We supply electrical fittings to boatyards and need a surface-mounted holder for one ANL strip fuse, with studs, in a battery's main feed.
Yards want to change a blown fuse quickly in a cramped locker.

1. Carry 750 A continuously at up to 50 V DC.
2. Take standard ANL fuses: M8 fixings at 61.5 mm centres, 81 mm long, 2.4 mm blades, one slotted lengthwise and one sideways. The body is 36.5 x 22.2 x 9 mm.
3. Take two stacked M10 cable lugs a side: 10.5 mm holes, rounded palms 25 mm wide, 5 mm thick each.
4. Withstand our fitting torques, 21.5 Nm on M10 and 12.5 Nm on M8, and a 400 N cable pull along the holder at a cable stud's tip.
5. A fuse change must leave the cable joints untouched and no nut loose in the hand.
6. Fit panels already drilled for four M5 pan-head screws at 124.9 x 36.9 mm.
7. Stay within 165 x 55 x 70 mm covered, and 450 g with a fuse.
8. Keep 5 mm between live metal and the screws or bulkhead, measured straight, through air or plastic.
9. Shield the front and long sides. The cover goes on and off without tools, stays on under a 50 N sideways push, and lets the fuse be seen. Cables leave at the ends, sometimes sideways.
10. Leave room for a circuit name on 12.7 mm tape.
11. Survive salty, humid air at 50 °C on a dry bulkhead. Plastics to UL 94 V-0.
12. 20,000 a year, at a works cost of €12 or less without the fuse.

We have assembly benches, a machine shop and a moulding shop. Our regular suppliers cover turned parts, castings, extrusions, pressings, fasteners, wire forms, plating, printing and rubber.

The designer's answer:

**What the brief turns into**

With a nut factor of 0.2, 21.5 Nm on M10 clamps with 21.5 / (0.2 x 0.010) = 10.8 kN, and 12.5 Nm on M8 with 7.8 kN. These forces stay on for years beside warm plastic. The 400 N pull bends a cable stud. The current needs a short, thick path.

**1. Four studs in a row**

Two studs, each clamping a lug and a blade together, would be cheaper, but every fuse change would then open the cable joints. I give each side an M8 fuse stud and an M10 cable stud. Cable studs beside the fuse would shorten the holder, but a 25 mm lug next to a 22.2 mm body leaves under 8 mm of the 55 mm width for walls and gaps. So all four stand in line.

The M10 studs are 117 mm apart, 27.75 mm from their M8 neighbours. A fuse swung on its stud sweeps a corner radius of about 13.3 mm and a lug reaches 12.5 mm, so they pass with about 2 mm between them.

**2. Copper carries, steel clamps**

A link plate joins the two studs on each side. Lug and blade both lie directly on it, so no washer or stud is in the current path.

- The plate is oxygen-free copper, 27 x 4 mm. That is 108 mm² between the studs, or 750 / 108 = 6.9 A/mm². I want at least 100 mm²; 3 mm strip would give 81.
- Over 27.75 mm it loses about 2.5 W cold. Brass, with about four times the resistance, would lose about 10 W.
- Tin protects the contact faces from salt air.

As the studs are outside the current path, they can be stainless 316 and need no costly copper alloy.

**3. A clamp loop with no plastic in it**

If the plate sat on plastic, the M10 clamp force, even spread over a 25 mm lug palm, would press it with 10,800 N / 409 mm² = 26 MPa, and creep would slacken the joint. Instead each stud has a collar, and the plate rests on it 0.5 mm clear of the base. The M10 collar is 15 mm across around a 10.2 mm hole: 10,800 N / 95 mm² = 114 MPa, against about 200 MPa yield for half-hard copper.

Direct stress in the threads is 10,800 / 58 = 186 MPa (M10) and 7,800 / 36.6 = 213 MPa (M8). With torsion and lower friction I estimate 269 and 313 MPa. Annealed 316 would yield, so the studs must be cold-worked to class 70, 450 MPa.

**4. Stopping the studs from turning**

Bolts pushed in from below would leave live heads facing the bulkhead. I mould the base round the heads instead. Below each collar is a wider hexagon, 19 or 17 mm across flats, which keys into the plastic. Above it a knurl bites into the plate. The plate cannot turn, because its second stud holds it: 21.5 Nm / 0.02775 m = 775 N.

**5. Changing the fuse with the nuts on**

Five turns of an M8 nut give 6.25 mm. The spring washer opens by 2 mm, leaving 4.25 mm of lift. The fuse body hangs 3.3 mm below the plates' tops, so it clears them. The fuse swings off the stud in its side slot and is drawn off the other. About 3 mm of stud remains in each nut.

**6. A cored base**

Solid, the base would hold about 118 cm³, some 160 g. With about 250 g of metal, a 37 g fuse and the cover, that breaks the 450 g limit, and it would sink in moulding. So it is cored from below to walls of about 2.5 mm, with round cups about the stud heads. The cups are round because a hexagon may stand at any angle in the mould.

PA6-GF30 V0 gives stiffness round the studs and is chosen for the flame rating. A pocket 13 mm deep leaves air under the fuse.

**7. A clear cover on four snap legs**

Screws would need a tool and could be dropped. Four legs hook outward under 2.5 mm ledges in the base, catching by 2.1 mm. Each bends over about 29 mm below its gussets: 1.5 x 3 x 2.1 / 29.25² = 1.10% strain, which suits polycarbonate.

A sideways push could unhook one row. Small lugs on the base therefore stop the legs after about 1.6 mm, and I estimate that about 0.4 mm of catch is left. Hooks of 1.6 mm, stopped after 1.4 mm, would keep only 0.1 to 0.2 mm, no more than moulding scatter. The deeper hooks take slots 4.4 mm wide and a base 50.3 mm wide, which leave them about 0.3 mm to spare in the slots and before the outer walls. A pinched leg frees its hook about 0.2 mm before it meets a lug. To remove the cover, one pinches a pair of legs and lifts that end, then the other.

Each side has three skirts with a 1 mm web. The installer scores and breaks one off where a cable leaves sideways. The end skirts run 1 mm past the link plates. If they stopped 66 mm from the middle, they would leave the plates' last 6 mm open, where a spanner can touch live copper. The lid is 156 mm long with 4 mm corners, so its sides stay straight along the whole of the break lines.

**8. Processes at 20,000 a year**

- **Base:** injection moulded on a vertical press, with the studs standing in the lower half. Slots and ledges form where cores meet, so the tool has no slides.
- **Studs:** cold headed, with rolled knurl and thread. Turning the M10 stud from 19 mm hexagon bar would cut away over 60% of the metal.
- **Link plates:** pierced and blanked from strip, reamed, tumbled and tinned. The webs at the holes exceed the thickness.
- **Cover:** injection moulded in V0 polycarbonate in a polished tool. Skirts and hooks step outward, which again avoids slides.
- **Label:** die cut from adhesive polyester.

**Bought parts**

- Two M10 nuts DIN 934 and two M8 nuts ISO 4032, stainless.
- Spring washers DIN 127, two of each size.
- Two 21 mm wide washers, which spread the load over the slotted blades.
- The ANL fuse.

**Order of assembly**

1. Stand the four studs in the mould and mould the base.
2. Press each plate over its two knurls down to the collars, with an anvil under the cups.
3. Lay in the fuse; add wide washers, spring washers and M8 nuts. The installer can do this.
4. Add the M10 spring washers and nuts.
5. Stick the label on the cover and snap the cover on.

**Check against the brief**

1. 750 A: to be tested at 50 °C with a 750 A fuse, as the one drawn is rated 500 A; the temperature rise has to be worked out first. The rating relies on heavy cables to draw off heat. 50 V DC: met with the fuse drawn, rated 80 V; the 750 A one must be rated for 50 V too.
2. ANL fuse: met, M8 at 61.5 mm, and the 36.5 mm body lies in a 39 mm gap between the plates.
3. Two lugs: met. The stud stands 24.5 mm above the plate; 10 mm of lugs, a 2.2 mm washer and an 8 mm nut leave 4.3 mm.
4. Torque and pull: met by calculation for the metal. The torques give 269 and 313 MPa against 450. The pull gives 400 x 24.5 = 9.8 Nm, about 184 MPa at the thread root before the nut is tight; once it is tight, the clamped lugs and plate take most of the bending. Even if the stud took it all, tension, bending and torsion would combine to about 430 MPa, still under 450. The plastic's grip on the heads is to be tested, also with a seized nut.
5. Fuse change: met, no nut comes off.
6. Panel holes: met for ISO 7045 pan heads, up to 9.5 mm across, with 5.5 mm holes in 9.7 mm counterbores at 124.9 x 36.9 mm. Heads or washers 10 mm across do not fit. DIN 7985 pan heads are that wide, so we must ask you which the yards use; for those the counterbores must grow.
7. Size: met, 156 x 50.3 x 60.4 mm within 165 x 55 x 70. Mass: met, estimated at about 400 g with the fuse, against 450.
8. Separation: met. The closest place is a buried M10 head to a screw head, about 5.7 mm against 5; the bulkhead is 15.5 mm from the heads.
9. Cover: tool-free removal, view and shielding of the front and long sides are met by layout. Whether the skirts break off cleanly for a sideways cable has to be tested. The 50 N push is to be tested, as a cover pushed off lets a spanner touch live copper. I estimate about 0.4 mm of catch left; the first shots must prove it, and also that the hooks come free when pinched. Their 0.2 mm of release is no more than moulding scatter, so the tolerances of hooks, slots and lugs must be worked out before the tools are cut.
10. Tape: met, recesses 13.2 mm wide for 12.7 mm tape.
11. Environment: V-0 grades are chosen for base and cover, but their listings must be shown to hold at the thinnest places, 1.2 mm ribs and the 1 mm web; the label's flame rating, salt and heat are to be tested.
12. Volume and cost: the processes suit 20,000 a year. Cost is not worked out, and must be set against the €12 before release; slide-free tools, headed studs and copper only in the current path serve it.

Two trade-offs remain in the tools. The cover's narrow slits shut off at small angles and will need upkeep. The base is thicker at the pedestals' ends and may sink a little there.

design.py (build123d, millimetres) builds the pieces and their assembly, and ends with product, the parts list, where each made piece names the folder of its shop programs. Its other words: bodies: what moves as one, the first standing still; joins: how the copies of a body hold; joints: a tree, each at 0 in the pose drawn; stops: copies that meet at the end of a range; order: each copy with the way it comes from, and how far; show: about six seconds of the product at work; stands: false if it is held, hung or bolted down; mounted: what a wall, door or bench holds; limbs: a latch, tab or flap that bends as part of its piece; yearly: how many are made in a year; spec: the ratings, loads, sizes and flows of such a product; turn: leaves its place by turning; tools: tool points with their payload.

FILE: design.py
from math import ceil, radians, sqrt, tan
from types import SimpleNamespace

from build123d import *


WALL = 2.5  # of both mouldings
DRAFT, FINE_DRAFT = 2, 0.5
PLAY = 0.25
SIDES = (-1, 1)
ON_FACE = (Align.CENTER, Align.CENTER, Align.MIN)

# Base
BASE_L, BASE_W, BASE_R, EDGE_R = 146.7, 50.3, 6, 0.5
FLANGE_H, DECK_H, FENCE_H, PEDESTAL_H = 10, 20, 22.5, 23.5
PEDESTAL_X, PEDESTAL_W, PEDESTAL_R = 13.5, 29.6, 10
TOWER_IN, TOWER_OUT, TOWER_R = 21.3, 40, 2.5
CHANNEL_IN, CHANNEL_OUT = 15.8, 22
POCKET_L, POCKET_W, POCKET_DEPTH, POCKET_R, FLOOR_R = 25, 45.4, 13, 1.9, 1
BAY_L, BAY_W = 33, 6
LUG_X, LUG_Y, LUG_L, LUG_W, LUG_H = 25.7, 14.65, 2.4, 2, 4.3
FIX_X, FIX_Y, FIX_D = 124.9, 36.9, 5.5  # ISO 273 clearance holes for M5
COUNTERBORE_D, COUNTERBORE_Z = 9.7, 7  # for ISO 7045 pan heads, or socket and cheese heads on ISO 7092 washers
BOSS_D, RIB_Z, RIB_T, CUP_WALL, HOOK_WALL = 13.2, 5, 1.2, 2, 1.8
PAD_CORE_X, PAD_CORE_L, PAD_CORE_W = 30, 14, 28.6
END_BLOCK_X, END_CORE_R, END_CORE_FROM, END_CORE_ARC, END_CORE_W = 51, 13.3, 30, 25, 2

# Link plates: they lie on the studs' collars, clear of the plastic
PLATE_L, PLATE_W, PLATE_T, PLATE_GAP, PLATE_Z = 52.5, 27, 4, 39, 24  # half-hard strip
PLATE_R, PLATE_INNER_R, ROLL_OVER = 9, 1, 0.4
DIMPLE_X, DIMPLE_D, DIMPLE_DEPTH = 24.2, 5, 0.4  # from the plate's inner end
PLATE_TOP = PLATE_Z + PLATE_T

# Studs: M10 for lugs with a 10.5 hole, M8 at 61.5 centres for an ANL strip fuse
CABLE_STUD = SimpleNamespace(x=117 / 2, d=10, pitch=1.5, length=28.5, hole=10.2, collar=15, head=19)
FUSE_STUD = SimpleNamespace(x=61.5 / 2, d=8, pitch=1.25, length=19.5, hole=8.2, collar=13, head=17)
STUDS = (CABLE_STUD, FUSE_STUD)
HEAD_H, COLLAR_H, KNURL_H = 4.5, 4, 3
KNURL_TIGHT = 0.1  # the knurl (DIN 82 RAA 0.8) is drawn as its blank; rolling raises the crests 0.4 more across
CUP_H = PEDESTAL_H - (PLATE_Z - COLLAR_H - HEAD_H - WALL)
TIP_CHAMFER = 0.9
PLATE_HOLES = [(stud.x - PLATE_GAP / 2, stud.hole) for stud in STUDS]

# Nuts (DIN 934, ISO 4032): thread, across flats, height. Washers (DIN 127, BS 4320 form C): bore, outside, thickness
CABLE_NUT, FUSE_NUT = (CABLE_STUD.d, 17, 8), (FUSE_STUD.d, 13, 6.8)
CABLE_SPRING, FUSE_SPRING, WIDE_WASHER = (10.2, 18.1, 2.2), (8.1, 14.8, 2), (8.4, 21, 1.6)
# Spring washers stand twice their thickness when free: the fuse nuts press theirs flat, the cable nuts await their lugs
SPRING_ARC, SPRING_RISE, SPRING_SEAT = 352, 1.6, 0.3
CABLE_NUT_TURNS, FUSE_NUT_TURN, CABLE_SPLIT_TURN, FUSE_SPLIT_TURNS = (10, 42), 25, 60, (60, 295)

# ANL strip fuse, bought as a unit: its slots take M8 studs
FUSE_L, BLADE_W, BLADE_R, LEAF_T, LEAVES = 81, 21, 2.5, 0.8, 3
BLADE_SLOT_W, SIDE_SLOT_ANGLE, LEAF_EDGE_ANGLE = 8.5, -95, 10
BODY_L, BODY_W, BODY_R, LAMINATE_T = 36.5, 22.2, 0.8, 3.3
SIGHT_L, SIGHT_W = 12.5, 8
ELEMENT_L = 11.5
ELEMENT_W, CHAMBER_L, CHAMBER_W, PANE_T = 2, 15, 11, 0.2
EYELET_X, EYELET_Y, EYELET_D, EYELET_BORE, EYELET_HEAD, EYELET_HEAD_H = 21.8, 14.2, 2.4, 1.6, 3.6, 0.6
BLADE_T = LEAVES * LEAF_T
BODY_T = BLADE_T + 2 * LAMINATE_T

# Cover: heights count from the legs' shoulders, which land on the deck
LID_L, LID_W, LID_R, LID_EDGE_R, LID_TOP, RIM_Z = 156, 39.6, 4, 1.8, 40, 31.2
SKIRT_IN, SKIRT_OUT, SKIRT_Z, SKIRT_STEP, SKIRT_R = 38.2, 73, 4.3, 1.2, 1  # out past the link plates' ends
MID_SKIRT_L, MID_SKIRT_STEP, BREAK_Z = 35.8, 2.6, 29.3
BREAK_T = 1  # web at the break line
LEG_X, LEG_W, LEG_T, LEG_PROUD, LEG_STEP_Z, LEG_TOP_R = 28, 16.6, 3, 0.1, 6.5, 1.2
TONGUE_W, TONGUE_T, TONGUE_L = 13.6, 1.8, 6.5
HOOK_CATCH, HOOK_LAND, LEG_PLAY = 2.1, 0.5, 0.15
ROOT_R = 0.6  # where skirts and legs meet the rim
SCOOP_W, SCOOP_DEPTH = 10, 2.6
GUSSET_PITCH, GUSSET_T, GUSSET_Y, GUSSET_H = 12.4, 1.4, 7, 11
RECESS_X, RECESS_L, RECESS_W, RECESS_DEPTH, WINDOW_L = 42, 53, 13.2, 0.4, 24  # for 12.7 label tape
ARROW_Y, ARROW_PITCH, ARROW_LENGTHS, ARROW_W, ARROW_H = 9.8, 2, (8.5, 5, 1.5), 1, 0.4
LABEL_L, LABEL_W, LABEL_T = 51, 12, 0.2
LIFT = 45.5


def lean(height, angle=FINE_DRAFT):
    """How far a drafted face moves over this height."""
    return height * tan(radians(angle))


LEG_Y = LID_W / 2 + LEG_PROUD + lean(RIM_Z)  # a leg's outer face at its shoulder
SLOT_OUT, SLOT_L, SLOT_W = LEG_Y + LEG_PLAY, 14.5, 4.4  # outer edge
HOOK_Z = -WALL - PLAY  # the hooks catch under the deck


def plug(plan, top, depth, angle=DRAFT):
    """A drafted prism that narrows downward from the height top."""
    with BuildPart() as prism:
        extrude(plan, amount=depth)
        draft(prism.faces().filter_by(Plane.XY, reverse=True), Plane.XY, angle)
        mirror(about=Plane.XY.offset(top / 2), mode=Mode.REPLACE)
    return prism.part


def pocket_plan(margin=0):
    """The air pocket under the fuse, with a wider bay on each side."""
    with BuildSketch() as plan:
        Rectangle(POCKET_L + 2 * margin, POCKET_W)
        with GridLocations(0, POCKET_W - BAY_W, 1, 2):
            Rectangle(BAY_L + 2 * margin, BAY_W + 2 * margin)
        fillet(plan.vertices(), POCKET_R)
    return plan.sketch


def stud_head(stud):
    """The collar bears under the plate at z = 0; the wider hexagon below it keys into the base against torque and pull."""
    with BuildPart() as head:
        with BuildSketch():
            Circle(stud.collar / 2)
        extrude(amount=-COLLAR_H)
        with BuildSketch(Plane.XY.offset(-COLLAR_H)):
            RegularPolygon(stud.head / 2, 6, major_radius=False)
        extrude(amount=-HEAD_H)
    return head.part


def pedestal_plan(inset=0):
    with BuildSketch() as plan:
        RectangleRounded(BASE_L - 2 * inset, PEDESTAL_W - 2 * inset, PEDESTAL_R - inset)
        Rectangle(2 * (PEDESTAL_X + inset), BASE_W, mode=Mode.SUBTRACT)
    return plan.sketch


def base_hollow():
    # The room cored out under the base, between its walls, bosses and ribs
    with BuildPart() as hollow:
        with BuildSketch():
            RectangleRounded(BASE_L - 2 * WALL, BASE_W - 2 * WALL, BASE_R - WALL)
        extrude(amount=FLANGE_H - WALL, taper=DRAFT)
        fillet(hollow.edges().group_by(Axis.Z)[-1], FLOOR_R)
        with BuildSketch():
            RectangleRounded(2 * (TOWER_OUT - WALL), BASE_W - 2 * WALL, FLOOR_R)
        extrude(amount=DECK_H - WALL, taper=DRAFT)
        with BuildSketch():
            add(pedestal_plan(WALL))
            with GridLocations(2 * PAD_CORE_X, 0, 2, 1):
                Rectangle(PAD_CORE_L, PAD_CORE_W)
        extrude(amount=PEDESTAL_H - WALL, taper=DRAFT)
        fillet(hollow.edges().group_by(Axis.Z)[-1], EDGE_R)
        # Room for the hooks' noses
        with BuildSketch(), GridLocations(2 * LEG_X, BASE_W - 2 * HOOK_WALL - SLOT_W, 2, 2):
            Rectangle(LEG_W, SLOT_W)
        extrude(amount=DECK_H - WALL, taper=DRAFT)
        # Wall round the pocket
        add(plug(pocket_plan(WALL), DECK_H, POCKET_DEPTH + WALL), mode=Mode.SUBTRACT)
        # Cups that key and insulate the stud heads: round, as a hexagon may stand at any angle in the mould
        for stud in STUDS:
            with BuildSketch(mode=Mode.PRIVATE) as plan:
                Circle(stud.head / sqrt(3) + CUP_WALL)
            cup = plug(plan.sketch, PEDESTAL_H, CUP_H)
            with GridLocations(2 * stud.x, 0, 2, 1):
                add(cup, mode=Mode.SUBTRACT)
        # The outer cups merge with the pedestals' walls, and the thick corners are cored
        with BuildSketch(mode=Mode.PRIVATE) as plan:
            Rectangle(BASE_L / 2 - END_BLOCK_X, PEDESTAL_W)
        end_block = plug(plan.sketch, PEDESTAL_H, CUP_H)
        with GridLocations(BASE_L / 2 + END_BLOCK_X, 0, 2, 1):
            add(end_block, mode=Mode.SUBTRACT)
        with BuildSketch():
            with BuildLine(mode=Mode.PRIVATE):
                arc = CenterArc((CABLE_STUD.x, 0), END_CORE_R, END_CORE_FROM, END_CORE_ARC)
            SlotArc(arc, END_CORE_W)
            mirror(about=Plane.XZ)
            mirror(about=Plane.YZ)
        extrude(amount=PEDESTAL_H - WALL, taper=FINE_DRAFT)
        # Screw bosses
        with GridLocations(FIX_X, FIX_Y, 2, 2):
            Cone(BOSS_D / 2, BOSS_D / 2 + lean(PEDESTAL_H), PEDESTAL_H, align=ON_FACE, mode=Mode.SUBTRACT)
        # One rib along, and one across under each cable stud
        for plane, places in ((Plane.YZ, [0]), (Plane.XZ, [s * CABLE_STUD.x for s in SIDES])):
            with BuildSketch(plane):
                with Locations([(place, RIB_Z) for place in places]):
                    Trapezoid(RIB_T + 2 * lean(DECK_H, DRAFT / 2), DECK_H, 90 + DRAFT / 2, align=ON_FACE[1:])
            extrude(amount=BASE_L / 2, both=True, mode=Mode.SUBTRACT)
    return hollow.part


def base_form():
    """The moulding, with the room of its inserts still filled."""
    hollow = base_hollow()
    with BuildPart() as base:
        # Flange, deck and latch towers
        with BuildSketch():
            RectangleRounded(BASE_L, BASE_W, BASE_R)
        extrude(amount=PEDESTAL_H, taper=DRAFT)
        with BuildSketch(Plane.XZ) as side:
            Polygon((0, 0), (BASE_L, 0), (BASE_L, FLANGE_H), (TOWER_OUT, FLANGE_H),
                    (TOWER_OUT - lean(FENCE_H - FLANGE_H, DRAFT), FENCE_H),
                    (TOWER_IN + lean(FENCE_H - DECK_H, DRAFT), FENCE_H), (TOWER_IN, DECK_H), (0, DECK_H), align=None)
            fillet(side.vertices().sort_by_distance((TOWER_OUT, FLANGE_H))[0], TOWER_R)
            mirror(about=Plane.YZ)
        extrude(amount=BASE_W, both=True, mode=Mode.INTERSECT)
        flanks = base.faces().sort_by(Axis.Y)
        fillet([e for f in (flanks[0], flanks[-1]) for e in f.edges() if e.center().Z > FLANGE_H - EDGE_R], EDGE_R)
        # Channels in which the cover's legs land, and the pads behind them
        with BuildSketch(Plane.YZ), Locations((0, DECK_H)):
            Trapezoid(2 * CHANNEL_OUT, PEDESTAL_H - DECK_H, 90 + DRAFT, align=ON_FACE[1:])
        extrude(amount=BASE_L / 2, both=True, mode=Mode.SUBTRACT)
        pad_out = TOWER_OUT - lean(DECK_H - FLANGE_H, DRAFT)
        with BuildSketch(Plane.XY.offset(DECK_H)):
            with GridLocations(TOWER_IN + pad_out, 0, 2, 1):
                Rectangle(pad_out - TOWER_IN, 2 * CHANNEL_IN)
        extrude(amount=PEDESTAL_H - DECK_H, taper=DRAFT)
        fillet([base.edges().sort_by_distance((sx * pad_out, sy * LEG_Y, DECK_H))[0] for sx in SIDES for sy in SIDES], TOWER_R)
        # Pedestals, with the lugs that flank the link plates and stop the cover's legs inward
        extrude(pedestal_plan(), amount=PEDESTAL_H, taper=DRAFT)
        with BuildSketch(Plane.XY.offset(PEDESTAL_H)):
            with GridLocations(2 * LUG_X, 2 * LUG_Y, 2, 2):
                Rectangle(LUG_L, LUG_W)
        extrude(amount=LUG_H, taper=DRAFT)
        fillet([e for e in base.edges() if e.center().Z > PEDESTAL_H + EDGE_R], EDGE_R)
        # Pocket
        add(plug(pocket_plan(), DECK_H, POCKET_DEPTH), mode=Mode.SUBTRACT)
        fillet(base.edges(Select.LAST).group_by(Axis.Z)[0], FLOOR_R)
        add(hollow, mode=Mode.SUBTRACT)
        # Slots for the hooks
        with BuildSketch(mode=Mode.PRIVATE) as slots:
            with GridLocations(2 * LEG_X, 2 * SLOT_OUT - SLOT_W, 2, 2):
                Rectangle(SLOT_L, SLOT_W)
        add([plug(slot, DECK_H, WALL, FINE_DRAFT) for slot in slots.sketch.faces()], mode=Mode.SUBTRACT)
        # Fixing holes: their counterbores run up the pedestals' sides
        with Locations((0, 0, COUNTERBORE_Z)), GridLocations(FIX_X, FIX_Y, 2, 2):
            Cone(COUNTERBORE_D / 2, COUNTERBORE_D / 2 + lean(DECK_H), DECK_H, align=ON_FACE, mode=Mode.SUBTRACT)
        with GridLocations(FIX_X, FIX_Y, 2, 2):
            Cone(FIX_D / 2, FIX_D / 2 + lean(FLANGE_H), FLANGE_H, align=ON_FACE, mode=Mode.SUBTRACT)
    return base.part


def plate_places():
    return [Location((s * PLATE_GAP / 2, 0, PLATE_Z), 90 - s * 90) for s in SIDES]


def stud_places(stud):
    return [Location((s * stud.x, 0, PLATE_Z)) for s in SIDES]


def make_base():
    """Moulded round the heads of the four studs."""
    form = base_form()
    with BuildPart() as base:
        add(form)
        add([place * stud_head(stud) for stud in STUDS for place in stud_places(stud)], mode=Mode.SUBTRACT)
    return base.part


def make_link_plate():
    """The origin is the middle of the inner end."""
    with BuildPart() as plate:
        with BuildSketch() as plan:
            Rectangle(PLATE_L, PLATE_W, align=(Align.MIN, Align.CENTER))
            fillet(plan.vertices().group_by(Axis.X)[-1], PLATE_R)
            fillet(plan.vertices().group_by(Axis.X)[0], PLATE_INNER_R)
            for x, d in PLATE_HOLES:
                with Locations((x, 0)):
                    Circle(d / 2, mode=Mode.SUBTRACT)
        extrude(amount=PLATE_T)
        fillet(plate.faces().sort_by(Axis.Z)[-1].outer_wire().edges(), ROLL_OVER)
        # The dimple is half-sheared, so the plate keeps its whole section between the studs
        with Locations((DIMPLE_X, 0, 0)):
            Hole(DIMPLE_D / 2)
        with Locations((DIMPLE_X, 0, -DIMPLE_DEPTH)):
            Cylinder(DIMPLE_D / 2, PLATE_T, align=ON_FACE)
    return plate.part


def stud_neck(stud):
    """Radius and height from the head up to the thread: the knurl that bites into the plate, a cone, the run-out."""
    knurl, blank = (stud.hole + KNURL_TIGHT) / 2, (stud.d - 0.65 * stud.pitch) / 2
    return [(knurl, 0), (knurl, KNURL_H), (blank, PLATE_T), (blank, PLATE_T + stud.pitch)]


def make_stud(stud):
    # The small radii that heading leaves at the head's corners are left off
    neck, r = stud_neck(stud), stud.d / 2
    with BuildPart() as part:
        with BuildSketch(Plane.XZ):
            Polygon((0, 0), *neck, (r, neck[-1][1]), (r, stud.length - TIP_CHAMFER),
                    (r - TIP_CHAMFER, stud.length), (0, stud.length), align=None)
        revolve()
        add(stud_head(stud))
    return part.part


def make_cable_stud():
    return make_stud(CABLE_STUD)


def make_fuse_stud():
    return make_stud(FUSE_STUD)


def splayed(points):
    """Points of a side wall's section, moved outward by the draft below the rim."""
    return [(y + lean(RIM_Z - z), z) for y, z in points]


def skirt_outside(bottom, step):
    y = LID_W / 2
    return splayed([(y, RIM_Z), (y, BREAK_Z), (y + step, BREAK_Z - step), (y + step, bottom)])


def skirt(length, bottom, step):
    """A break-off panel. Its neck tapers to a web at the outward step, where it is scored with a knife and bent off."""
    web = LID_W / 2 - BREAK_T
    inner = max(web, LID_W / 2 + step - WALL)
    with BuildPart() as panel:
        with BuildSketch(Plane.YZ):
            Polygon(*splayed([(inner, bottom), (inner, BREAK_Z - step - BREAK_T), (web, BREAK_Z), (LID_W / 2 - WALL, RIM_Z)]),
                    *skirt_outside(bottom, step), align=None)
        extrude(amount=length, both=True)
        with BuildSketch(Plane.XZ) as face:
            with Locations((0, bottom)):
                Trapezoid(length, RIM_Z - bottom, 90 + FINE_DRAFT, align=ON_FACE[1:])
            with Locations((0, RIM_Z)):
                Rectangle(length + WALL, WALL, align=ON_FACE[1:])
            fillet(face.vertices().sort_by_distance((0, RIM_Z))[:2], ROOT_R)
            fillet(face.vertices().group_by(Axis.Y)[0], SKIRT_R)
        extrude(amount=-BASE_W, mode=Mode.INTERSECT)
    return panel.part


def leg():
    """A snap leg with its shoulders, tongue and outward hook, braced to the lid by two gussets.

    Its thick part stands nearer to the base's lug than the hook is deep, so a cover that is pushed sideways stays hooked.
    A pinched leg bends, and its hook is free before it meets the lug.
    """
    inner, top, nose = LID_W / 2 + LEG_PROUD - LEG_T, LEG_Y - lean(LID_TOP), SLOT_OUT + HOOK_CATCH
    ceiling, tongue, root = LID_TOP - WALL, LEG_Y - TONGUE_T, LEG_W / 2 + lean(RIM_Z)
    flank = root + ROOT_R + PLAY
    with BuildPart() as part:
        with BuildSketch(Plane.YZ) as section:
            Polygon((LID_W / 2 - WALL - SCOOP_DEPTH, LID_TOP), (inner, RIM_Z), (inner + lean(RIM_Z - LEG_STEP_Z), LEG_STEP_Z + PLAY),
                    (tongue - lean(LEG_STEP_Z), LEG_STEP_Z - PLAY), (tongue - lean(HOOK_Z), HOOK_Z), (tongue + 2 * PLAY, -TONGUE_L),
                    (LEG_Y - PLAY, -TONGUE_L), (nose, HOOK_Z - HOOK_LAND), (nose, HOOK_Z),
                    (LEG_Y - lean(HOOK_Z), HOOK_Z), (top, LID_TOP), align=None)
            fillet(section.vertices().sort_by_distance((top, LID_TOP))[0], LEG_TOP_R)
            fillet(section.vertices().sort_by_distance((LEG_Y, HOOK_Z))[0], PLAY)
        extrude(amount=LEG_W, both=True)
        with BuildSketch(Plane.XZ) as face:
            Polygon((0, -TONGUE_L), (TONGUE_W / 2 - lean(TONGUE_L), -TONGUE_L), (TONGUE_W / 2, 0), (LEG_W / 2, 0),
                    (root, RIM_Z), (flank, RIM_Z), (flank + lean(LID_TOP - RIM_Z), LID_TOP), (0, LID_TOP), align=None)
            fillet(face.vertices().sort_by_distance((root, RIM_Z))[0], ROOT_R)
            mirror(about=Plane.YZ)
            fillet(face.vertices().group_by(Axis.Y)[0], SKIRT_R)
        extrude(amount=-BASE_W, mode=Mode.INTERSECT)
        # Outside the rim it narrows upward
        with BuildSketch(Plane.XZ.offset(WALL - PLAY - LID_W / 2)):
            Polygon((root, RIM_Z), (LEG_W, RIM_Z), (LEG_W, LID_TOP), (LEG_W / 2, LID_TOP), align=None)
            mirror(about=Plane.YZ)
        extrude(amount=-BASE_W, mode=Mode.SUBTRACT)
        with BuildPart():
            with BuildSketch(Plane.XZ):
                with Locations([(s * GUSSET_PITCH / 2, ceiling - GUSSET_H / 2) for s in SIDES]):
                    Trapezoid(GUSSET_T, GUSSET_H, 90 + FINE_DRAFT)
            extrude(amount=-BASE_W)
            with BuildSketch(Plane.YZ):
                Polygon((GUSSET_Y, ceiling), (tongue, ceiling - GUSSET_H), (tongue, ceiling), align=None)
            extrude(amount=LEG_W, both=True, mode=Mode.INTERSECT)
    return part.part


def lid_hollow():
    with BuildPart() as hollow:
        with BuildSketch(Plane.XY.offset(RIM_Z)):
            RectangleRounded(LID_L - 2 * WALL, LID_W - 2 * WALL, LID_R - WALL)
        extrude(amount=LID_TOP - WALL - RIM_Z, taper=DRAFT)
        fillet(hollow.edges().group_by(Axis.Z)[-1], EDGE_R)
    return hollow.part


def make_cover():
    hollow, snap_leg = lid_hollow(), leg()
    end_skirt, mid_skirt = skirt(SKIRT_OUT - SKIRT_IN, SKIRT_Z, SKIRT_STEP), skirt(MID_SKIRT_L, PLAY, MID_SKIRT_STEP)
    with BuildPart() as cover:
        with BuildSketch(Plane.XY.offset(RIM_Z)):
            RectangleRounded(LID_L, LID_W, LID_R)
        extrude(amount=LID_TOP - RIM_Z, taper=DRAFT)
        fillet(cover.edges().group_by(Axis.Z)[-1], LID_EDGE_R)
        add(hollow, mode=Mode.SUBTRACT)
        with PolarLocations(0, 2):
            add(mid_skirt)
            with GridLocations(SKIRT_IN + SKIRT_OUT, 0, 2, 1):
                add(end_skirt)
            with GridLocations(2 * LEG_X, 0, 2, 1):
                add(snap_leg)
        # A scoop at the top of each leg
        with BuildSketch(*[Plane.YZ.offset(s * LEG_X) for s in SIDES]):
            Polygon((LEG_Y, RIM_Z), (LEG_Y, LID_TOP), (LID_W / 2 - SCOOP_DEPTH, LID_TOP), align=None)
            mirror(about=Plane.YZ)
        extrude(amount=SCOOP_W / 2, both=True, mode=Mode.SUBTRACT)
        fillet(cover.edges(Select.LAST).filter_by(Axis.X).group_by(lambda e: abs(e.center().Y))[0], LID_EDGE_R)
        # Label recesses and the viewing window
        with BuildSketch(Plane.XY.offset(LID_TOP)):
            RectangleRounded(WINDOW_L, RECESS_W, EDGE_R)
            with GridLocations(2 * RECESS_X, 0, 2, 1):
                RectangleRounded(RECESS_L, RECESS_W, EDGE_R)
        extrude(amount=-RECESS_DEPTH, mode=Mode.SUBTRACT)
        # Arrows of three bars point to the legs, which are pinched below the rim, a pair at a time, to free the cover
        with BuildSketch(Plane.XY.offset(LID_TOP)):
            for row, length in enumerate(ARROW_LENGTHS):
                with GridLocations(2 * LEG_X, 2 * (ARROW_Y + row * ARROW_PITCH), 2, 2):
                    SlotOverall(length, ARROW_W)
        extrude(amount=ARROW_H)
    return cover.part


def make_label():
    with BuildPart() as label:
        with BuildSketch():
            RectangleRounded(LABEL_L, LABEL_W, EDGE_R)
        extrude(amount=LABEL_T)
    return label.part


def make_nut(d, flats, height):
    r = flats / 2
    with BuildPart() as nut:
        with BuildSketch():
            RegularPolygon(r, 6, major_radius=False)
        extrude(amount=height)
        with BuildSketch(Plane.XZ):
            Polygon((d / 2, 0), (r, 0), (r + lean(height / 2, 60), height / 2), (r, height), (d / 2, height), align=None)
        revolve(mode=Mode.INTERSECT)
        chamfer(nut.edges().filter_by(GeomType.CIRCLE).group_by(SortBy.RADIUS)[0], EDGE_R)
    return nut.part


def make_washer(bore, outside, thickness):
    with BuildPart() as washer:
        Cylinder(outside / 2, thickness, align=ON_FACE)
        Hole(bore / 2)
    return washer.part


def make_spring_washer(bore, outside, thickness, rise=0):
    """A split ring: pressed flat, or standing higher by rise with its ends bedded on plate and nut."""
    r, seat = (bore + outside) / 4, SPRING_SEAT if rise else 0
    with BuildPart() as washer:
        with BuildSketch(Plane.XZ):
            with Locations((r, thickness / 2 - seat)):
                RectangleRounded((outside - bore) / 2, thickness, EDGE_R)
        if rise:
            climb = rise + 2 * seat
            sweep(path=Edge.make_helix(climb * 360 / SPRING_ARC, climb, r), is_frenet=True)
            Cylinder(outside, thickness + rise, align=ON_FACE, mode=Mode.INTERSECT)
        else:
            revolve(revolution_arc=SPRING_ARC)
    return washer.part


def make_fuse_link():
    """A stack of leaves: forked blade, melting neck and side-slotted blade."""
    with BuildSketch() as plan:
        Rectangle(FUSE_L, BLADE_W)
        with Locations(Location((-FUSE_STUD.x, 0), 180), Location((FUSE_STUD.x, 0), SIDE_SLOT_ANGLE)):
            with Locations((BLADE_W / 2, 0)):
                SlotCenterToCenter(BLADE_W, BLADE_SLOT_W, mode=Mode.SUBTRACT)
        fillet([v for v in plan.vertices() if abs(v.X) > FUSE_STUD.x + BLADE_R and abs(v.Y) > BLADE_R], BLADE_R)
        Rectangle(ELEMENT_L, BLADE_W, mode=Mode.SUBTRACT)
        Rectangle(ELEMENT_L, ELEMENT_W)
    with BuildPart() as leaf:
        add(plug(plan.sketch, 0, LEAF_T / 2, LEAF_EDGE_ANGLE))
        mirror(about=Plane.XY)
    with BuildPart() as link:
        with Locations([(0, 0, (n + 0.5) * LEAF_T - BLADE_T / 2) for n in range(LEAVES)]):
            add(leaf.part)
        with GridLocations(EYELET_X, EYELET_Y, 2, 2):
            Hole(EYELET_D / 2)
    return link.part


def make_fuse_body():
    # Two laminate plates and the spacers between them, drawn as one solid
    with BuildPart() as body:
        with BuildSketch():
            RectangleRounded(BODY_L, BODY_W, BODY_R)
            SlotOverall(SIGHT_L, SIGHT_W, mode=Mode.SUBTRACT)
        extrude(amount=BODY_T / 2, both=True)
        with GridLocations(BODY_L + ELEMENT_L - PLAY, 0, 2, 1):
            Box(BODY_L, BODY_W, BLADE_T, mode=Mode.SUBTRACT)
        with GridLocations(0, BODY_W, 1, 2):
            Box(ELEMENT_L, 2 * PLAY, BLADE_T, mode=Mode.SUBTRACT)
        Box(CHAMBER_L, CHAMBER_W, BLADE_T + 2 * PANE_T, mode=Mode.SUBTRACT)
        with Locations(Plane.XY.offset(BODY_T / 2), Plane.XY.reverse().offset(BODY_T / 2)):
            with GridLocations(EYELET_X, EYELET_Y, 2, 2):
                CounterBoreHole(EYELET_D / 2, EYELET_HEAD / 2, EYELET_HEAD_H)
    return body.part


def make_fuse_pane():
    with BuildPart() as pane:
        Box(CHAMBER_L, CHAMBER_W, PANE_T)
    return pane.part


def make_fuse_eyelet():
    with BuildPart() as eyelet:
        Cylinder(EYELET_D / 2, BODY_T)
        with Locations([(0, 0, s * (BODY_T - EYELET_HEAD_H) / 2) for s in SIDES]):
            Cylinder(EYELET_HEAD / 2, EYELET_HEAD_H)
        Hole(EYELET_BORE / 2)
        fillet(eyelet.edges().filter_by(GeomType.CIRCLE).group_by(SortBy.RADIUS)[0], EDGE_R)
    return eyelet.part


BLADE_MID, BLADE_TOP = PLATE_TOP + BLADE_T / 2, PLATE_TOP + BLADE_T
FUSE_SPRING_Z = BLADE_TOP + WIDE_WASHER[2]
FUSE_NUT_Z = FUSE_SPRING_Z + FUSE_SPRING[2]
CABLE_NUT_Z = PLATE_TOP + CABLE_SPRING[2] + SPRING_RISE
COVER_Z = DECK_H + LIFT

if __name__ == "__main__":
    plate, cable_stud, fuse_stud = make_link_plate(), make_cable_stud(), make_fuse_stud()
    cable_nut, fuse_nut, wide_washer = make_nut(*CABLE_NUT), make_nut(*FUSE_NUT), make_washer(*WIDE_WASHER)
    cable_spring, fuse_spring = make_spring_washer(*CABLE_SPRING, SPRING_RISE), make_spring_washer(*FUSE_SPRING)
    pane, eyelet = make_fuse_pane(), make_fuse_eyelet()
    assembly = Compound(children=[
        Location((0, 0, 0)) * make_base(),  # Base-1
        *[place * cable_stud for place in stud_places(CABLE_STUD)],  # Stud M10
        *[place * fuse_stud for place in stud_places(FUSE_STUD)],  # Stud M8
        *[place * plate for place in plate_places()],  # Link plate
        Location((0, 0, BLADE_MID)) * make_fuse_link(),  # Fuse link-1
        Location((0, 0, BLADE_MID)) * make_fuse_body(),  # Fuse body-1
        *[Location((0, 0, BLADE_MID + s * (BLADE_T + PANE_T) / 2)) * pane for s in SIDES],  # Fuse pane
        *[Location((0, 0, BLADE_MID)) * place * eyelet for place in GridLocations(EYELET_X, EYELET_Y, 2, 2)],  # Fuse eyelet
        *[Location((s * FUSE_STUD.x, 0, BLADE_TOP)) * wide_washer for s in SIDES],  # Wide washer
        *[Location((s * FUSE_STUD.x, 0, FUSE_SPRING_Z), turn) * fuse_spring for s, turn in zip(SIDES, FUSE_SPLIT_TURNS)],  # Spring washer M8
        *[Location((s * FUSE_STUD.x, 0, FUSE_NUT_Z), FUSE_NUT_TURN) * fuse_nut for s in SIDES],  # Nut M8
        *[Location((s * CABLE_STUD.x, 0, PLATE_TOP), CABLE_SPLIT_TURN) * cable_spring for s in SIDES],  # Spring washer M10
        *[Location((s * CABLE_STUD.x, 0, CABLE_NUT_Z), turn) * cable_nut for s, turn in zip(SIDES, CABLE_NUT_TURNS)],  # Nut M10
        Location((0, 0, COVER_Z)) * make_cover(),  # Cover-1
        Location((RECESS_X, 0, COVER_Z + LID_TOP - RECESS_DEPTH)) * make_label(),  # Label-1
    ])


def copies(name, count=2):
    return [f"{name}-{n + 1}" for n in range(count)]


def thread(stud):
    return [{"male": True, "d": stud.d, "pitch": stud.pitch, "from": [0, 0, PLATE_T + stud.pitch], "to": [0, 0, stud.length]}]


UP, DOWN = [0, 0, 1], [0, 0, -1]
STAINLESS = {"material": "stainless steel 316", "finish": "stainless steel"}
ANL = "ANL fuse 500 A 80 V DC"
FUSE = ["Fuse link-1", "Fuse body-1"] + copies("Fuse pane") + copies("Fuse eyelet", 4)
ALL_STUDS = copies("Stud M10") + copies("Stud M8")
LEGS = {f"{row} {end} leg": (sx, sy) for row, sy in zip(("front", "rear"), SIDES) for end, sx in zip(("left", "right"), SIDES)}
SQUEEZE = 4.4  # degrees that a leg bends in until it is just short of the base's lug; the hook is free from 4.2
LEG_ROOT = LID_TOP - WALL - GUSSET_H
ENDS = list(zip((1, 2), SIDES))
SLACKEN, FUSE_SWING = 5 * 360, 30  # a fuse change: the nuts stay on their studs
FUSE_LIFT = SLACKEN / 360 * FUSE_STUD.pitch
NUTS_SLACK = {f"fuse nut {n}": SLACKEN for n, _ in ENDS}
FUSE_RAISED = {**{f"washers {n}": FUSE_LIFT for n, _ in ENDS}, "fuse.slide": FUSE_LIFT}


def run_off(stud, z):
    """The degrees that take a nut from the height z off its stud."""
    return [0, 360 * ceil((PLATE_Z + stud.length - z) / stud.pitch)]


def joint(name, kind, x, z, travel, **more):
    return {"name": name, "type": kind, "on": "base", "moves": name, "at": [x, 0, z], "axis": UP, "range": travel, **more}


product = {
    "name": "Four-stud ANL fuse holder, 750 A",
    "yearly": 20000,
    "pieces": {
        "Base": {"folder": "base", "material": "PA6-GF30 V0", "finish": "#3c454b plastic"},
        "Stud M10": {"folder": "stud_m10", **STAINLESS, "threads": thread(CABLE_STUD)},
        "Stud M8": {"folder": "stud_m8", **STAINLESS, "threads": thread(FUSE_STUD)},
        "Link plate": {"folder": "link_plate", "material": "copper OFHC", "finish": "tin"},
        "Cover": {"folder": "cover", "material": "PC V0", "finish": "clear"},
        "Label": {"folder": "label", "material": "PET", "finish": "black plastic"},
        "Nut M10": {"bought": "hexagon nut DIN 934 M10 A4", **STAINLESS,
                    "threads": [{"male": False, "d": CABLE_STUD.d, "pitch": CABLE_STUD.pitch, "from": [0, 0, 0], "to": [0, 0, CABLE_NUT[2]]}]},
        "Nut M8": {"bought": "ISO4032 M8", **STAINLESS},
        "Spring washer M10": {"bought": "spring washer DIN 127 B10 A4, 4.4 high when free", **STAINLESS},
        "Spring washer M8": {"bought": "spring washer DIN 127 B8 A4, 4 high when free", **STAINLESS},
        "Wide washer": {"bought": "flat washer BS 4320 form C, 8.4 x 21 x 1.6 A4", **STAINLESS},
        "Fuse link": {"bought": ANL, "material": "copper", "finish": "silver"},
        "Fuse body": {"bought": ANL, "material": "G10 laminate", "finish": "#b99c86 plastic"},
        "Fuse pane": {"bought": ANL, "material": "mica sheet", "finish": "clear"},
        "Fuse eyelet": {"bought": ANL, "material": "brass C260", "finish": "brass"},
    },
    "bodies": {"base": ["Base-1"], "cover": ["Cover-1", "Label-1"], "fuse": FUSE,
               **{f"cable nut {n}": [f"Nut M10-{n}"] for n, _ in ENDS},
               **{f"fuse nut {n}": [f"Nut M8-{n}"] for n, _ in ENDS},
               **{f"washers {n}": [f"Wide washer-{n}", f"Spring washer M8-{n}"] for n, _ in ENDS}},
    "joins": [*[["Base-1", stud, "overmould"] for stud in ALL_STUDS],
              *[[stud, f"Link plate-{stud[-1]}", "press"] for stud in ALL_STUDS],  # knurls in reamed holes
              ["Label-1", "Cover-1", "glue"]],
    "joints": [
        joint("cover", "slide", 0, COVER_Z, [-LIFT, 0], comes_out=True, holds_by="posed", after=dict.fromkeys(LEGS, SQUEEZE)),
        *[joint(f"cable nut {n}", "screw", s * CABLE_STUD.x, CABLE_NUT_Z, run_off(CABLE_STUD, CABLE_NUT_Z), pitch=CABLE_STUD.pitch,
                comes_out=True) for n, s in ENDS],
        *[joint(f"fuse nut {n}", "screw", s * FUSE_STUD.x, FUSE_NUT_Z, run_off(FUSE_STUD, FUSE_NUT_Z), pitch=FUSE_STUD.pitch,
                comes_out=True) for n, s in ENDS],
        *[joint(f"washers {n}", "slide", s * FUSE_STUD.x, BLADE_TOP, [0, FUSE_LIFT], holds_by="hand",
                after=NUTS_SLACK) for n, s in ENDS],
        # Both nuts clamp the fuse. Nothing ends its swing: once clear of one stud it is drawn off the other
        joint("fuse", "turn-slide", -FUSE_STUD.x, BLADE_MID, {"slide": [0, FUSE_LIFT], "turn": [0, FUSE_SWING]},
              holds_by=["Wide washer-1", "Fuse link-1"], after=NUTS_SLACK | FUSE_RAISED)],
    "stops": [{"joint": "cover", "at": -LIFT, "between": ["Cover-1", "Base-1"]},
              {"joint": "fuse.slide", "at": 0, "between": ["Fuse link-1", "Link plate-1"]},
              *[{"joint": f"{name} {n}", "at": 0, "between": [f"{upper}-{n}", f"{lower}-{n}"]} for n, _ in ENDS
                for name, upper, lower in (("cable nut", "Nut M10", "Spring washer M10"), ("fuse nut", "Nut M8", "Spring washer M8"))],
              *[{"joint": f"washers {n}", "at": 0, "between": [f"Wide washer-{n}", "Fuse link-1"]} for n, _ in ENDS]],
    "limbs": [{"name": name, "of": "Cover-1", "at": [sx * LEG_X, sy * (LEG_Y - LEG_T / 2), COVER_Z + LEG_ROOT],
               "axis": [-sy, 0, 0], "range": [0, SQUEEZE],
               "box": [[sx * LEG_X + s * (LEG_W / 2 + 1), sy * LEG_Y + s * SLOT_W, z] for s, z in zip(SIDES, (-TONGUE_L - 1, LEG_ROOT))]}
              for name, (sx, sy) in LEGS.items()],
    "order": [{"put": ALL_STUDS},
              {"put": ["Base-1"], "from": DOWN, "travel": 15},  # moulded in place round the studs
              {"put": copies("Link plate"), "from": UP, "travel": 35},  # pressed down to the collars, with an anvil under the cups
              *[{"put": put, "from": UP, "travel": 35} for put in (
                  FUSE, copies("Wide washer"), copies("Spring washer M8"), copies("Nut M8"),
                  copies("Spring washer M10"), copies("Nut M10"))],
              {"group": "labelled cover", "steps": [{"put": ["Cover-1"]}, {"put": ["Label-1"], "from": UP, "travel": 5}]},
              {"put": ["@labelled cover"], "from": UP, "travel": 20}],
    "show": [{"move": move, "seconds": seconds} for move, seconds in (
        (NUTS_SLACK, 0.8), (FUSE_RAISED, 0.3), ({"fuse.turn": FUSE_SWING}, 0.7), ({"fuse.turn": 0}, 0.7),
        (dict.fromkeys(FUSE_RAISED, 0), 0.3), (dict.fromkeys(NUTS_SLACK, 0), 0.8), ({"cover": TONGUE_L - LIFT}, 1.2),
        (dict.fromkeys(LEGS, SQUEEZE), 0.3), ({"cover": -LIFT}, 0.5), (dict.fromkeys(LEGS, 0), 0.4))],
    "stands": False,
    "mounted": ["Base-1"],
    "spec": {"volts": 50, "amps": 750, "ka": 3, "watts_lost": 60,
             "grams": 363 + 37,  # holder and fuse
             "size": [LID_L, BASE_W, None],
             "loads": [{"joint": "cable nut 1", "newton_metres": 21.5}, {"joint": "fuse nut 1", "newton_metres": 12.5},
                       {"on": "Stud M10-2", "newtons": 400, "way": [1, 0, 0]}],
             # With both nuts slack the fuse is raised, swung off one stud, and drawn lengthwise off the other
             "swap": {"pull": UP, "grip": "Fuse body-1", "release": list(NUTS_SLACK), "live": False, "tools": True},
             "mates": [["Stud M10-1", "stud M10"], ["Stud M10-2", "stud M10"], ["Stud M8-1", "strip holder 61"],
                       ["Fuse link-1", "strip fuse 61"], ["Base-1", f"holes {FIX_X} x {FIX_Y}"]]},
}
